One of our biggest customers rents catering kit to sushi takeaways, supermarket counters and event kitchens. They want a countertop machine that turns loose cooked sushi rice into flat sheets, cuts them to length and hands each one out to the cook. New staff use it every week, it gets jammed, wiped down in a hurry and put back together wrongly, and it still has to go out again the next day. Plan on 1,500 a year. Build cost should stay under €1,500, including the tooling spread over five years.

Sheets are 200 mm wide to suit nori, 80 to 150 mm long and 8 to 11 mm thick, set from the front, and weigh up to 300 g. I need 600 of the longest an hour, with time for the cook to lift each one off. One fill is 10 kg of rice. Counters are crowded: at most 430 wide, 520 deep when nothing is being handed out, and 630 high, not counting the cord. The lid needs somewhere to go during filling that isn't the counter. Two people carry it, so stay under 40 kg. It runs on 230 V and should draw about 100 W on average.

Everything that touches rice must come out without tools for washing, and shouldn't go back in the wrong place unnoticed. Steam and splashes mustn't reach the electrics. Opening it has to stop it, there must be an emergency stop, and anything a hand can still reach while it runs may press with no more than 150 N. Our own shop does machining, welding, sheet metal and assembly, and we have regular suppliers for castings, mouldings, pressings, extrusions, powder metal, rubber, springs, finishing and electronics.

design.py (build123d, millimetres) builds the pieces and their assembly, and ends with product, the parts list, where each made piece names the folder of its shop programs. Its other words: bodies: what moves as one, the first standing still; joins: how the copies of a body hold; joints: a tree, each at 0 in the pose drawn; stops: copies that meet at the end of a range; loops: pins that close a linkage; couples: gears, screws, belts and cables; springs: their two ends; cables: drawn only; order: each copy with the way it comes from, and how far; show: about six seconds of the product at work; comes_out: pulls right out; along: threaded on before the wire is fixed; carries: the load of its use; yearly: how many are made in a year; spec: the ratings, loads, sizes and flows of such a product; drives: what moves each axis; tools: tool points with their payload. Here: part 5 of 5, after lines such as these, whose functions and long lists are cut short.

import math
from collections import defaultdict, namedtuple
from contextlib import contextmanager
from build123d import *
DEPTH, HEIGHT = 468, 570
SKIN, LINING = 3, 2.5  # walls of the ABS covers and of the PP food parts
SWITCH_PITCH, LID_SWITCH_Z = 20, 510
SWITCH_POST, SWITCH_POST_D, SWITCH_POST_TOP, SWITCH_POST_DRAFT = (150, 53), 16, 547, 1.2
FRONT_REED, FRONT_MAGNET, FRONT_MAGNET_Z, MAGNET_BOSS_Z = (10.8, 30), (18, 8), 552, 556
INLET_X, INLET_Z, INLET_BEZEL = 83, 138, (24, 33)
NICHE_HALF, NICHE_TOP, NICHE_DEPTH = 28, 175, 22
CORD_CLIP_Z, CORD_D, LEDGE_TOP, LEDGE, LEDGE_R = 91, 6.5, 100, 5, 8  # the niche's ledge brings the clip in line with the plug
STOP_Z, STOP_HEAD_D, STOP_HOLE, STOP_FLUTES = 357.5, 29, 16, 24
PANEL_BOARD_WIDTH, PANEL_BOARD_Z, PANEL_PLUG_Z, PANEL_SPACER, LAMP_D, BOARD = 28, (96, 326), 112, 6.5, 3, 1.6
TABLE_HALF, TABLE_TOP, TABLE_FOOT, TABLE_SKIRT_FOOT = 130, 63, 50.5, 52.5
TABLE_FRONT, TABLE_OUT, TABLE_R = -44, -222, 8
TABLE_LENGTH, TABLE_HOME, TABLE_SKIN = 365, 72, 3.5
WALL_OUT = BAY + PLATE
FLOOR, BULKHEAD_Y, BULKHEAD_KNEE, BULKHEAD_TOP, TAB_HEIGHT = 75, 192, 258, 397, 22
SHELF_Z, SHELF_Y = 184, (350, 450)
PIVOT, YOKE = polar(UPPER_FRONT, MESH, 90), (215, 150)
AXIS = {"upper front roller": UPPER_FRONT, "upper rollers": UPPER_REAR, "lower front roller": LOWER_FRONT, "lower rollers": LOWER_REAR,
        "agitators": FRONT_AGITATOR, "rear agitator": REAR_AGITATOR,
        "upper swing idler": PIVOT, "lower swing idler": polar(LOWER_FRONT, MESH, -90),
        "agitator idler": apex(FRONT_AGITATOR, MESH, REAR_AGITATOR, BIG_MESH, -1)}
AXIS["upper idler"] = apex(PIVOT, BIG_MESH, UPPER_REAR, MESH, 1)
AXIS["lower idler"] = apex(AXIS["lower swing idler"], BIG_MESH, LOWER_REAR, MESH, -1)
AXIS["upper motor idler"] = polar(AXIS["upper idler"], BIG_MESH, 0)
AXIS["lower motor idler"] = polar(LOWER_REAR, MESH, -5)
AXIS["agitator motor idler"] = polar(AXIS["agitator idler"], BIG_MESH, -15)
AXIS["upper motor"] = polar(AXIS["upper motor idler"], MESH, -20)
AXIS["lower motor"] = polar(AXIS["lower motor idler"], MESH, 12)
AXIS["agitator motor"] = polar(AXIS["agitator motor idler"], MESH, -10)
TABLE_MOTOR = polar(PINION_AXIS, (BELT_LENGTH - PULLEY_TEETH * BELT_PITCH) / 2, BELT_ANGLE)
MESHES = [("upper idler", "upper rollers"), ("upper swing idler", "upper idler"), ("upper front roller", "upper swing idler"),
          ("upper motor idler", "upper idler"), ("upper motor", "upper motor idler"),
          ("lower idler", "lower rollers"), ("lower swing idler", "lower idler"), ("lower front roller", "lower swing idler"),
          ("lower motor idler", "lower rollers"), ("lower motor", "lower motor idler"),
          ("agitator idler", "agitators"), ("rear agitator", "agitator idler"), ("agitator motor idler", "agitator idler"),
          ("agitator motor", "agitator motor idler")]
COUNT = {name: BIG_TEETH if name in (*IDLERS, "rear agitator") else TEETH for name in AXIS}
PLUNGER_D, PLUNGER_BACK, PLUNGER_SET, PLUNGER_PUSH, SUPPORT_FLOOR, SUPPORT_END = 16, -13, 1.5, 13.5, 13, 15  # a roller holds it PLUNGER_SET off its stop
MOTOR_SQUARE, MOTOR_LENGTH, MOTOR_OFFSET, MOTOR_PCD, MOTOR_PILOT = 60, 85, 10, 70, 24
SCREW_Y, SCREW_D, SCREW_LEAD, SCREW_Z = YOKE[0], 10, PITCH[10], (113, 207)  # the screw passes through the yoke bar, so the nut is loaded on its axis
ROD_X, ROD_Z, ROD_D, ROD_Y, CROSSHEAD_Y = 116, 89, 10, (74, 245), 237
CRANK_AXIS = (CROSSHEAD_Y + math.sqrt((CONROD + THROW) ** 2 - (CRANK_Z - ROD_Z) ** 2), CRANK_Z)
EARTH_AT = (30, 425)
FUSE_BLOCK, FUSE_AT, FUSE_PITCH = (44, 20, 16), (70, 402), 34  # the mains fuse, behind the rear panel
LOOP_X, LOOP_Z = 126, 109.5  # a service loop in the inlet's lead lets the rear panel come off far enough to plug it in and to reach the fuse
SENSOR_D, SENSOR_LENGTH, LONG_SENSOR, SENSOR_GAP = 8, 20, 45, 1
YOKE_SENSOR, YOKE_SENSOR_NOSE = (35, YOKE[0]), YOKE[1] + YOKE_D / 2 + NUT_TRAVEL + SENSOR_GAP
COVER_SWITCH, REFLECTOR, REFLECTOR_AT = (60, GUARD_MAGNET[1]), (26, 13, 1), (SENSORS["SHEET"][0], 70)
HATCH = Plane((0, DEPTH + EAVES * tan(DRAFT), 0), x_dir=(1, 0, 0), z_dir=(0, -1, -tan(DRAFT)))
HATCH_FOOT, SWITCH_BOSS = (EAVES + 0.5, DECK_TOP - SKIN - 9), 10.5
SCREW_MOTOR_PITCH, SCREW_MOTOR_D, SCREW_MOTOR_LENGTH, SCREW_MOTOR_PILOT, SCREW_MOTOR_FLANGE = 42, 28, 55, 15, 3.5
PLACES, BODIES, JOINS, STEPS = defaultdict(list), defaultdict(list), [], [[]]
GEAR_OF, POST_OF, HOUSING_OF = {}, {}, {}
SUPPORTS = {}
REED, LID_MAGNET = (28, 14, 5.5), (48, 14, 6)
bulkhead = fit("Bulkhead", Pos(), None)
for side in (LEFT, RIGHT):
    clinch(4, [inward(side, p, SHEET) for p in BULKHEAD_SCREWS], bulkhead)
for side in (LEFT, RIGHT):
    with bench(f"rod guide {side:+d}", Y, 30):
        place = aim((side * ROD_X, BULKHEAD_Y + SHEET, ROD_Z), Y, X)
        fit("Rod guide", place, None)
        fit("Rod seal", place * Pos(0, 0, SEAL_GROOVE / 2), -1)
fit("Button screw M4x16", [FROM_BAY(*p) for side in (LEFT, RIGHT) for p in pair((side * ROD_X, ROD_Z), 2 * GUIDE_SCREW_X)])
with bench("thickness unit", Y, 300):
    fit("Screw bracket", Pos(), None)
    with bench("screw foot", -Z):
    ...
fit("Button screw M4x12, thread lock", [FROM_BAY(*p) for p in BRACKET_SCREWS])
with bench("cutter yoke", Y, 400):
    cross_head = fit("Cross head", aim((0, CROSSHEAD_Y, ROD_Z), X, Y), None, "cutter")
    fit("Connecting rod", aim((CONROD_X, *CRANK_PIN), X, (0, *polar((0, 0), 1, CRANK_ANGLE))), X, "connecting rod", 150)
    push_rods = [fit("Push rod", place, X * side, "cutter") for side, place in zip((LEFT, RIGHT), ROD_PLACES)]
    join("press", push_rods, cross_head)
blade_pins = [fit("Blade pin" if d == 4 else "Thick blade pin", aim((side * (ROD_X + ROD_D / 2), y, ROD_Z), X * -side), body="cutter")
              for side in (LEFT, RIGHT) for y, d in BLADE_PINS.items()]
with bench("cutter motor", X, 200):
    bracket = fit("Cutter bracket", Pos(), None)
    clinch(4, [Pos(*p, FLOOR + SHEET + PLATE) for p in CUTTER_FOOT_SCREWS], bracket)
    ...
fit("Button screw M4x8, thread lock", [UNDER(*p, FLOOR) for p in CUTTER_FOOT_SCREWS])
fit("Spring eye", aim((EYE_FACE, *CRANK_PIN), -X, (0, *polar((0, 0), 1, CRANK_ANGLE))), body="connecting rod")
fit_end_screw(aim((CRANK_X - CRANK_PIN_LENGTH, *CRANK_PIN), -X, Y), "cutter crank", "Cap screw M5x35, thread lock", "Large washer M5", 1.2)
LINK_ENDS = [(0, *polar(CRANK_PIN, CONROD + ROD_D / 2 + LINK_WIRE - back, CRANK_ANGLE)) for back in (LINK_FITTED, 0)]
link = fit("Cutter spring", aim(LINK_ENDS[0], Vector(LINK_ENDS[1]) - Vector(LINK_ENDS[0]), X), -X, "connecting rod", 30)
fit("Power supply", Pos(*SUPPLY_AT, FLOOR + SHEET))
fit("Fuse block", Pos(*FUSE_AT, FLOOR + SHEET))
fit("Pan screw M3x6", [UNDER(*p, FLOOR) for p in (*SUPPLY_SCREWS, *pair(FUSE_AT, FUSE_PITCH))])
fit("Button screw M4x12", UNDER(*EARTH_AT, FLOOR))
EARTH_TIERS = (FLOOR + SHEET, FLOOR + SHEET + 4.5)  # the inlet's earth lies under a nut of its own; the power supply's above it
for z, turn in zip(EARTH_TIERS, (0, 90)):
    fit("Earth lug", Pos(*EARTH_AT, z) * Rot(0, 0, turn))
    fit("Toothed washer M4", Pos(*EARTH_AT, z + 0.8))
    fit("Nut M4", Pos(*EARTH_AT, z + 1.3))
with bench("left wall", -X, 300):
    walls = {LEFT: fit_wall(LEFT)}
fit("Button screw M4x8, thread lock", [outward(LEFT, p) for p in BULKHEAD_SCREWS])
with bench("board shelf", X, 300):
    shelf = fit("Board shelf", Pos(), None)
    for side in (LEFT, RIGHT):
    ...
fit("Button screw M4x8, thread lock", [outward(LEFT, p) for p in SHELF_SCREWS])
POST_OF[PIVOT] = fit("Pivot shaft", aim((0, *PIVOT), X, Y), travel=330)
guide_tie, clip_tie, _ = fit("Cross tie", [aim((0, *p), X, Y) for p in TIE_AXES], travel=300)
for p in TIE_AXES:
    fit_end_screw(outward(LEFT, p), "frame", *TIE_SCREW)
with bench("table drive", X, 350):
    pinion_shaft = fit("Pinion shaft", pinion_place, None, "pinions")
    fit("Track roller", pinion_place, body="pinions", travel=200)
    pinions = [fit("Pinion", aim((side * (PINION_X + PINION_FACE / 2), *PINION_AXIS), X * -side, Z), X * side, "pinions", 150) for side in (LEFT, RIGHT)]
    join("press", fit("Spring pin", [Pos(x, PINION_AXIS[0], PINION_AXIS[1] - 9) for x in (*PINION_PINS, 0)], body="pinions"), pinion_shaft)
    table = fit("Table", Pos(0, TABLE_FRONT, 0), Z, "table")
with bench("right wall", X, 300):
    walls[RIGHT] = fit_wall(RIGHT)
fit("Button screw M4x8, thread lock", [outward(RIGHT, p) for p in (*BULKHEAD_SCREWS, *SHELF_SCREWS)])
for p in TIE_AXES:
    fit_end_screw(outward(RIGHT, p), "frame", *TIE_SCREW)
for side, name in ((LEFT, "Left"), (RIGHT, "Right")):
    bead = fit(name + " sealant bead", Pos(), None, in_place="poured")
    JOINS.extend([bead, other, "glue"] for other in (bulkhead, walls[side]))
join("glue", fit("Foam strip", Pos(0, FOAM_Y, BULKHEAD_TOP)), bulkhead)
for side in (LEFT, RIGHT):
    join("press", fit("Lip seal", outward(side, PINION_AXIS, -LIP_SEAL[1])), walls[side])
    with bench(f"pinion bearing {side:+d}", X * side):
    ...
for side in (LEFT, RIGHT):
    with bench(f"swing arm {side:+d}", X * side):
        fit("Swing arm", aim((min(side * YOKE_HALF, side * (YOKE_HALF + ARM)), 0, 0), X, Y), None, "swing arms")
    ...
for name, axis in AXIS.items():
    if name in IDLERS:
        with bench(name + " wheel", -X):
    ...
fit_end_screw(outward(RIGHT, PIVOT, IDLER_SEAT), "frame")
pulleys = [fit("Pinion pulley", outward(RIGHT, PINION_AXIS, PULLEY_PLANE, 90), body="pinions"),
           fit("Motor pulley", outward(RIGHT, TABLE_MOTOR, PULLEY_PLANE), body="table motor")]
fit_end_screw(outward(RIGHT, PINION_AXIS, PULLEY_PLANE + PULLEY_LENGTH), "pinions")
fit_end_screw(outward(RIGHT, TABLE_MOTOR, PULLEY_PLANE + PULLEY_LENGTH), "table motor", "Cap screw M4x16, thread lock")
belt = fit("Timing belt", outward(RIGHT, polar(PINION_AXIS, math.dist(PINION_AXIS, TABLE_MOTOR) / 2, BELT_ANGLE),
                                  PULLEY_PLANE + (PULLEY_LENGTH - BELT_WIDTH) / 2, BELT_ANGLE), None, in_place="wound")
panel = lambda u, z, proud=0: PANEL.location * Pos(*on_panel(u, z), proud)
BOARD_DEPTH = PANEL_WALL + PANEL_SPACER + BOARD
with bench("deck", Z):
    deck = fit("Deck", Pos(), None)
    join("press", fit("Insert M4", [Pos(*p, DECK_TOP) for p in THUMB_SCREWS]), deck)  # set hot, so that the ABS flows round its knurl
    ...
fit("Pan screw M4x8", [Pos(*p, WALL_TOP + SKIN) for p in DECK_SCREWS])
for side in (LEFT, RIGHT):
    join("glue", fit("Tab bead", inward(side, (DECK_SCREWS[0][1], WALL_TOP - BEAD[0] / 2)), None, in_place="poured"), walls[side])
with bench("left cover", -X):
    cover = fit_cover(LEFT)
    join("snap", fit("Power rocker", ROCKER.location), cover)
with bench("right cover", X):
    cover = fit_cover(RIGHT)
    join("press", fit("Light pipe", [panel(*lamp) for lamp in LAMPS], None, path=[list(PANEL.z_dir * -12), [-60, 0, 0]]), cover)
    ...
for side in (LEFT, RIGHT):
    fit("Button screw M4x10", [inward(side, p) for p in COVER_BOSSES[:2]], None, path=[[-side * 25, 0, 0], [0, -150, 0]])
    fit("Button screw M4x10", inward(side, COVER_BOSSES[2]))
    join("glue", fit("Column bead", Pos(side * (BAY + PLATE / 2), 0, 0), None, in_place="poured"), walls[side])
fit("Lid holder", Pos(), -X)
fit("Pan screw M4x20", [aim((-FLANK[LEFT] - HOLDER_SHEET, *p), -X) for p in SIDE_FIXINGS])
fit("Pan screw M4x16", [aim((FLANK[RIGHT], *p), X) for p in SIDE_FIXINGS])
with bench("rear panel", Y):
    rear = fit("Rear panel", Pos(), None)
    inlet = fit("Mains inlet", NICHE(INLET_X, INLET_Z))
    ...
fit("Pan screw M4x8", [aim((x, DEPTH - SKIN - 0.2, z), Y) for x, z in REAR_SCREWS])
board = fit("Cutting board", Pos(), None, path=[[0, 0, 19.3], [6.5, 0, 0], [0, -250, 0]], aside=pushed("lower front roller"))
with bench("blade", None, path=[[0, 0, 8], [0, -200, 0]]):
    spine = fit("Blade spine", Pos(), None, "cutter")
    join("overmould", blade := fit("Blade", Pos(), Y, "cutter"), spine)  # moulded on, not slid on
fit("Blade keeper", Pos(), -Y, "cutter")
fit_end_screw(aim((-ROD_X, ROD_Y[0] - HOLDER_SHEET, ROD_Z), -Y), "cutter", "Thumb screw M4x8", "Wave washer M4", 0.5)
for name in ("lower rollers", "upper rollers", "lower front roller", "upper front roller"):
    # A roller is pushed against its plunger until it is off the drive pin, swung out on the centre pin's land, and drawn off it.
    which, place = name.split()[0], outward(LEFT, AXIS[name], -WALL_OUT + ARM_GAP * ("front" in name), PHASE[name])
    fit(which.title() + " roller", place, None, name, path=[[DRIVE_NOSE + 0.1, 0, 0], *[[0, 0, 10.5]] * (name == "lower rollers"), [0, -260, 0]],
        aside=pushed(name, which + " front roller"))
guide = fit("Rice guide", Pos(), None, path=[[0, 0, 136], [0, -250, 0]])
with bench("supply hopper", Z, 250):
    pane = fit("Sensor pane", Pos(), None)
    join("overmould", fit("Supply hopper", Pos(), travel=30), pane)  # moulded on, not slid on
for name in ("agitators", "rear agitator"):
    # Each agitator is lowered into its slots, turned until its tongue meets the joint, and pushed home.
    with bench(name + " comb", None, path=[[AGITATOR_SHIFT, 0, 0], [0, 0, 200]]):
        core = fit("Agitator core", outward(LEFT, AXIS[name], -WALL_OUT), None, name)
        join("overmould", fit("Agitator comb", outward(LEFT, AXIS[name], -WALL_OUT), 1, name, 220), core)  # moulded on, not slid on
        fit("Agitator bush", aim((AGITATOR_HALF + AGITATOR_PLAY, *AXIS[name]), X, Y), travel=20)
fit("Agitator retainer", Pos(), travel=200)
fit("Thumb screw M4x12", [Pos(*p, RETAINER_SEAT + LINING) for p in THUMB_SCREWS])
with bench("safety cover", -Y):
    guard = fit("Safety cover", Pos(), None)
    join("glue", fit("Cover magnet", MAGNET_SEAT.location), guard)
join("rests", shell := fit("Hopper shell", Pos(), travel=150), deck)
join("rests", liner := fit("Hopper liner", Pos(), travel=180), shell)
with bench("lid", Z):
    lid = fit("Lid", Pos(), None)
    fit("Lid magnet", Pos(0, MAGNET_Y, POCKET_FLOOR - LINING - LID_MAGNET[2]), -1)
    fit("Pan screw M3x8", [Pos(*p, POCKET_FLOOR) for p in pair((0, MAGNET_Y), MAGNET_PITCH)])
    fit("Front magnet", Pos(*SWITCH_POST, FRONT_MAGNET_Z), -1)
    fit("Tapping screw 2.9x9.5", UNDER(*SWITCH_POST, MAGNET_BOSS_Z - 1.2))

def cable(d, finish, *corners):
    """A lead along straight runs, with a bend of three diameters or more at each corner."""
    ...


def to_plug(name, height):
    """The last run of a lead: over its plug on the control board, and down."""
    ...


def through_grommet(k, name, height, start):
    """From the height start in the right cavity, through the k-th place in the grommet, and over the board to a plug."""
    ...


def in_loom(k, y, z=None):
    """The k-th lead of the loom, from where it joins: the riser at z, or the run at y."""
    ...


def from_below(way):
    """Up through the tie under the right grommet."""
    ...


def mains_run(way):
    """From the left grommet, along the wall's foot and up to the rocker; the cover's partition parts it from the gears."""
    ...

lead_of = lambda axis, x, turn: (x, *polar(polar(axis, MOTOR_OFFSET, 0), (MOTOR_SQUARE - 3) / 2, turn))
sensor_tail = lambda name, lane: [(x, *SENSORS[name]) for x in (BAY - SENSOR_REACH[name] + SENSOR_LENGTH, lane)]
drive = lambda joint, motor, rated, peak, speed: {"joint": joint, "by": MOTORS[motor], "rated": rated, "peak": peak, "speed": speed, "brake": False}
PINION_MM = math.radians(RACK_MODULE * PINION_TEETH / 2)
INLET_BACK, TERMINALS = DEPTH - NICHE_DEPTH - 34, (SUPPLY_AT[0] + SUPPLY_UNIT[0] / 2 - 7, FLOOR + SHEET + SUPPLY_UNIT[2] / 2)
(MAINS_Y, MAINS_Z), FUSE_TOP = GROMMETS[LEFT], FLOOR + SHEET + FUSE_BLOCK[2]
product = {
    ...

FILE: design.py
    "springs": [*[{"copy": s.spring, "from": [s.joint, [s.x + PLUNGER_BACK, *AXIS[name]]], "to": [s.on, [s.x + SUPPORT_FLOOR, *AXIS[name]]]}
                  for name, s in SUPPORTS.items()],
                {"copy": link, "from": ["connecting rod", list(LINK_ENDS[0])], "to": ["cutter", list(LINK_ENDS[1])]}],
    "loops": [{"between": ["connecting rod", "cutter"], "at": [0, CROSSHEAD_Y, ROD_Z], "axis": [1, 0, 0]},
              {"between": ["thickness", "swing arms"], "type": "slot", "at": [0, *YOKE], "axis": [1, 0, 0], "along": [0, 1, 0]}],
    # When the arms swing, the gears of the two front rollers also roll on their idlers
    "couples": [*[{"follows": wheel, "drive": before, "ratio": -COUNT[before] / COUNT[wheel], "between": [GEAR_OF[wheel], GEAR_OF[before]]}
                  for wheel, before in MESHES],
                {"follows": "pinions", "drive": "table", "ratio": 1 / PINION_MM, "between": [pinions[0], table]},
                {"follows": "table motor", "drive": "pinions", "between": pulleys[::-1], "belt": belt},
                {"follows": "thickness screw", "drive": "thickness", "ratio": 360 / SCREW_LEAD, "between": [lead_screw, nut]}],
    # Motor: 0.065 N m rated, 3,000 rpm. At 1.1 A the gearheads give 5.3 N m at 100:1, 2.8 at 50:1 and 1.15 at 20:1; they bear 6, and each mesh takes 3 %.
    # The peaks are what the drivers' torque limits let through: a jammed 100:1 gearhead stalls at 5.7 N m.
    "drives": [drive("agitators", "agitator motor", 4, 5.2, 180), drive("upper rollers", "upper motor", 4, 5.2, 180),
               drive("lower rollers", "lower motor", 2.5, 3, 360),
               drive("cutter crank", "cutter crank", 1.1, 1.6, 900), drive("table", "table motor", 60, 100, 210),
               drive("thickness", "thickness", 100, 100, 1.4)],
    "tools": [{"on": table, "at": [0, TABLE_FRONT + 100, TABLE_TOP], "payload_kg": 0.3}],
    "carries": [{"on": [liner], "newtons": 100}],
    # Rails. Mains 230 V 1.2 A at most: cord, inlet with filter, fuse block, two-pole rocker, power supply; earth from the inlet to the lug on the floor.
    # 24 V 10.5 A from the power supply to the control board (SUPPLY), fused there at 8 A. Logic and sensors have a fuse of 0.5 A, and behind it the
    # safety circuits one of 0.25 A. 5 V 0.3 A from the board's regulator, for the controller and the panel (PANEL).
    # Motor rail 24 V, behind two force-guided relays in series and a soft start. The emergency stop (STOP) and the reed switches of lid (LID, LID_FRONT)
    # and safety cover (COVER) have two contacts each, one in each relay's coil circuit. The controller reads both circuits, the relays and the rail.
    # Each motor has its own fuse and driver, and one lead with 24 V, ground, speed, direction and encoder pulses. The five large ones (1.1 A rated,
    # fuse 2 A) have a sixth core, on which a fixed divider sets the driver's torque limit (5 V for 2 A): UPPER and AGITATOR 1.19 A, LOWER 1.25 A,
    # CUTTER 1.57 A, TABLE 1.36 A. THICKNESS (0.35 A at most, fuse 1 A) has that core too, with a trimmer that is set to 100 N at the nut.
    # A sheet is laid with four motors: 5 A at peak.
    # The stop button and the reed switches have sheathed leads with four cores; the supply lead has two of 1.5 mm2; the mains leads carry live and neutral.
    # Sensors on 24 V, 20 mA each: RICE, SHEET, TABLE_HOME, CUTTER_SHUT, THICKNESS_HOME. The table runs out only after CUTTER_SHUT has seen the cut.
    # There are no brakes and no fan.
    "cables": [
        cable(4, "black rubber", lead_of(AXIS["lower motor"], -70, 0), (-70, 325, AXIS["lower motor"][1]), (-70, 325, 232), *to_plug("LOWER", 232)),
        cable(4, "black rubber", lead_of(AXIS["upper motor"], -56, 0), (-56, 310, AXIS["upper motor"][1]), (-46, 338, 232), *to_plug("UPPER", 232)),
        cable(4, "black rubber", lead_of(AXIS["agitator motor"], -60, 0), (-60, 367, AXIS["agitator motor"][1]), *to_plug("AGITATOR", 250)),
        cable(4, "black rubber", (0, SCREW_Y + SCREW_MOTOR_D / 2, 240), (0, 290, 240), *to_plug("THICKNESS", 240)),
        cable(4, "black rubber", lead_of(CRANK_AXIS, 96, 90), (96, CRANK_AXIS[0] + MOTOR_OFFSET, 156), *[(96, SHELF_Y[0] - 12, z) for z in (170, 230)],
              *to_plug("CUTTER", 230)),
        cable(4, "black rubber", lead_of(TABLE_MOTOR, 70, 90), (70, TABLE_MOTOR[0] + MOTOR_OFFSET, 244), *to_plug("TABLE", 244)),
        cable(3, "grey rubber", *sensor_tail("RICE", 163), (163, 155, 262), *in_loom(1, 195), *through_grommet(1, "RICE", 256, 252)),
        cable(3, "grey rubber", *sensor_tail("SHEET", 163), (163, 30, 95), *in_loom(3, None, 125), *through_grommet(2, "SHEET", 262, 252)),
        cable(3, "grey rubber", *sensor_tail("TABLE_HOME", 163), (163, 350, 70), *from_below(1), *through_grommet(6, "TABLE_HOME", 268, 190)),
        cable(3, "grey rubber", *sensor_tail("CUTTER_SHUT", 157), (157, 305, ROD_Z), *from_below(-1), *through_grommet(5, "CUTTER_SHUT", 292, 190)),
        cable(3, "grey rubber", (*YOKE_SENSOR, YOKE_SENSOR_NOSE + LONG_SENSOR), (*YOKE_SENSOR, 228), (30, 290, 228), (30, 330, 244),
              (34, 380, 244), *to_plug("THICKNESS_HOME", 244)),
        cable(4, "yellow rubber", panel(0, STOP_Z, -32).position, panel(0, STOP_Z, -110).position, (160, 135, 305), (160, 85, 305), *in_loom(0, 85),
              *through_grommet(0, "STOP", 274, 252)),
        cable(4, "yellow rubber", *[(WALL_OUT + 3, y, COVER_SWITCH[1]) for y in (COVER_SWITCH[0] + REED[0] / 2, 92)], *in_loom(2, 92),
              *through_grommet(3, "COVER", 280, 252)),
        cable(4, "yellow rubber", *[(*SWITCH_POST, z) for z in (SWITCH_POST_TOP - LINING - FRONT_REED[1], 392)], (164, 70, 374), (164, 70, 290),
              *in_loom(5, 100), *through_grommet(4, "LID_FRONT", 286, 252)),
        cable(4, "yellow rubber", HATCH.from_local_coords((0, LID_SWITCH_Z - REED[1] / 2, SWITCH_BOSS + 3)), (0, 452, 440), (0, 452, 330),
              *to_plug("LID", 280)),
        cable(4, "grey rubber", panel(0, PANEL_PLUG_Z, -BOARD_DEPTH).position, (156, 44, 109), (160, 44, 55), (160, 80, 55), (160, 80, 88),
              *in_loom(4, None, 128), *through_grommet(7, "PANEL", 250, 252)),
        cable(6, "red rubber", (TERMINALS[0], 435, TERMINALS[1]), (TERMINALS[0], 435, 148), (-110, 454, 148), (-110, 454, 236), *to_plug("SUPPLY", 236)),
        cable(5, "brown rubber", *[(INLET_X - 3, y, INLET_Z + 4) for y in (INLET_BACK, INLET_BACK - 20)],
              *[(LOOP_X, INLET_BACK - 20, z) for z in (INLET_Z + 4, LOOP_Z)], *[(INLET_X - 3, FUSE_AT[1], z) for z in (LOOP_Z, FUSE_TOP)]),
        cable(5, "brown rubber", *[(FUSE_AT[0] - 10, FUSE_AT[1], z) for z in (FUSE_TOP, MAINS_Z + 4)], (-20, FUSE_AT[1], MAINS_Z + 4),
              (-60, MAINS_Y, MAINS_Z + 4), *mains_run(-1)),
        cable(5, "brown rubber", (TERMINALS[0], MAINS_Y, TERMINALS[1]), (TERMINALS[0], MAINS_Y, MAINS_Z - 4), *mains_run(1)),
        cable(2.5, "green rubber", *[(INLET_X + 5, y, INLET_Z - 10) for y in (INLET_BACK, INLET_BACK - 10)], (106, INLET_BACK - 10, 110),
              *[(x, EARTH_AT[1], FLOOR + 4) for x in (106, EARTH_AT[0] + 14)]),
        cable(2.5, "green rubber", *[(EARTH_AT[0], EARTH_AT[1] + y, EARTH_TIERS[1] + 2) for y in (14, 24)], (EARTH_AT[0], EARTH_AT[1] + 24, 122),
              (TERMINALS[0], 402, 122), (TERMINALS[0], 402, TERMINALS[1])),
        # The cord hangs straight down through its clip, 19 behind the table's home.
        cable(CORD_D, "black rubber", *[(INLET_X, DEPTH - NICHE_DEPTH + 10, z) for z in (INLET_Z - 36, 3.3)], (INLET_X, DEPTH + 120, 3.3)),
    ],
    "order": STEPS[0],
    "show": [{"move": {"table": TABLE_FRONT - TABLE_HOME, "agitators": -190, "thickness": 1.5}, "seconds": 1.7},
             {"move": {"table": 10, "lower rollers": 370, "upper rollers": 270, "agitators": -440}, "seconds": 1.6, "steady": True},
             {"move": {"cutter crank": 360}, "seconds": 0.5, "steady": True},
             {"move": {"table": TABLE_FRONT - TABLE_OUT}, "seconds": 1.3},
             {"move": {"table": 0, "thickness": 0, "agitators": -630}, "seconds": 1.7}],
    "spec": {"size": [None, DEPTH - TABLE_FRONT, HEIGHT], "grams": 31300, "volts": 230, "watts": 100},
}
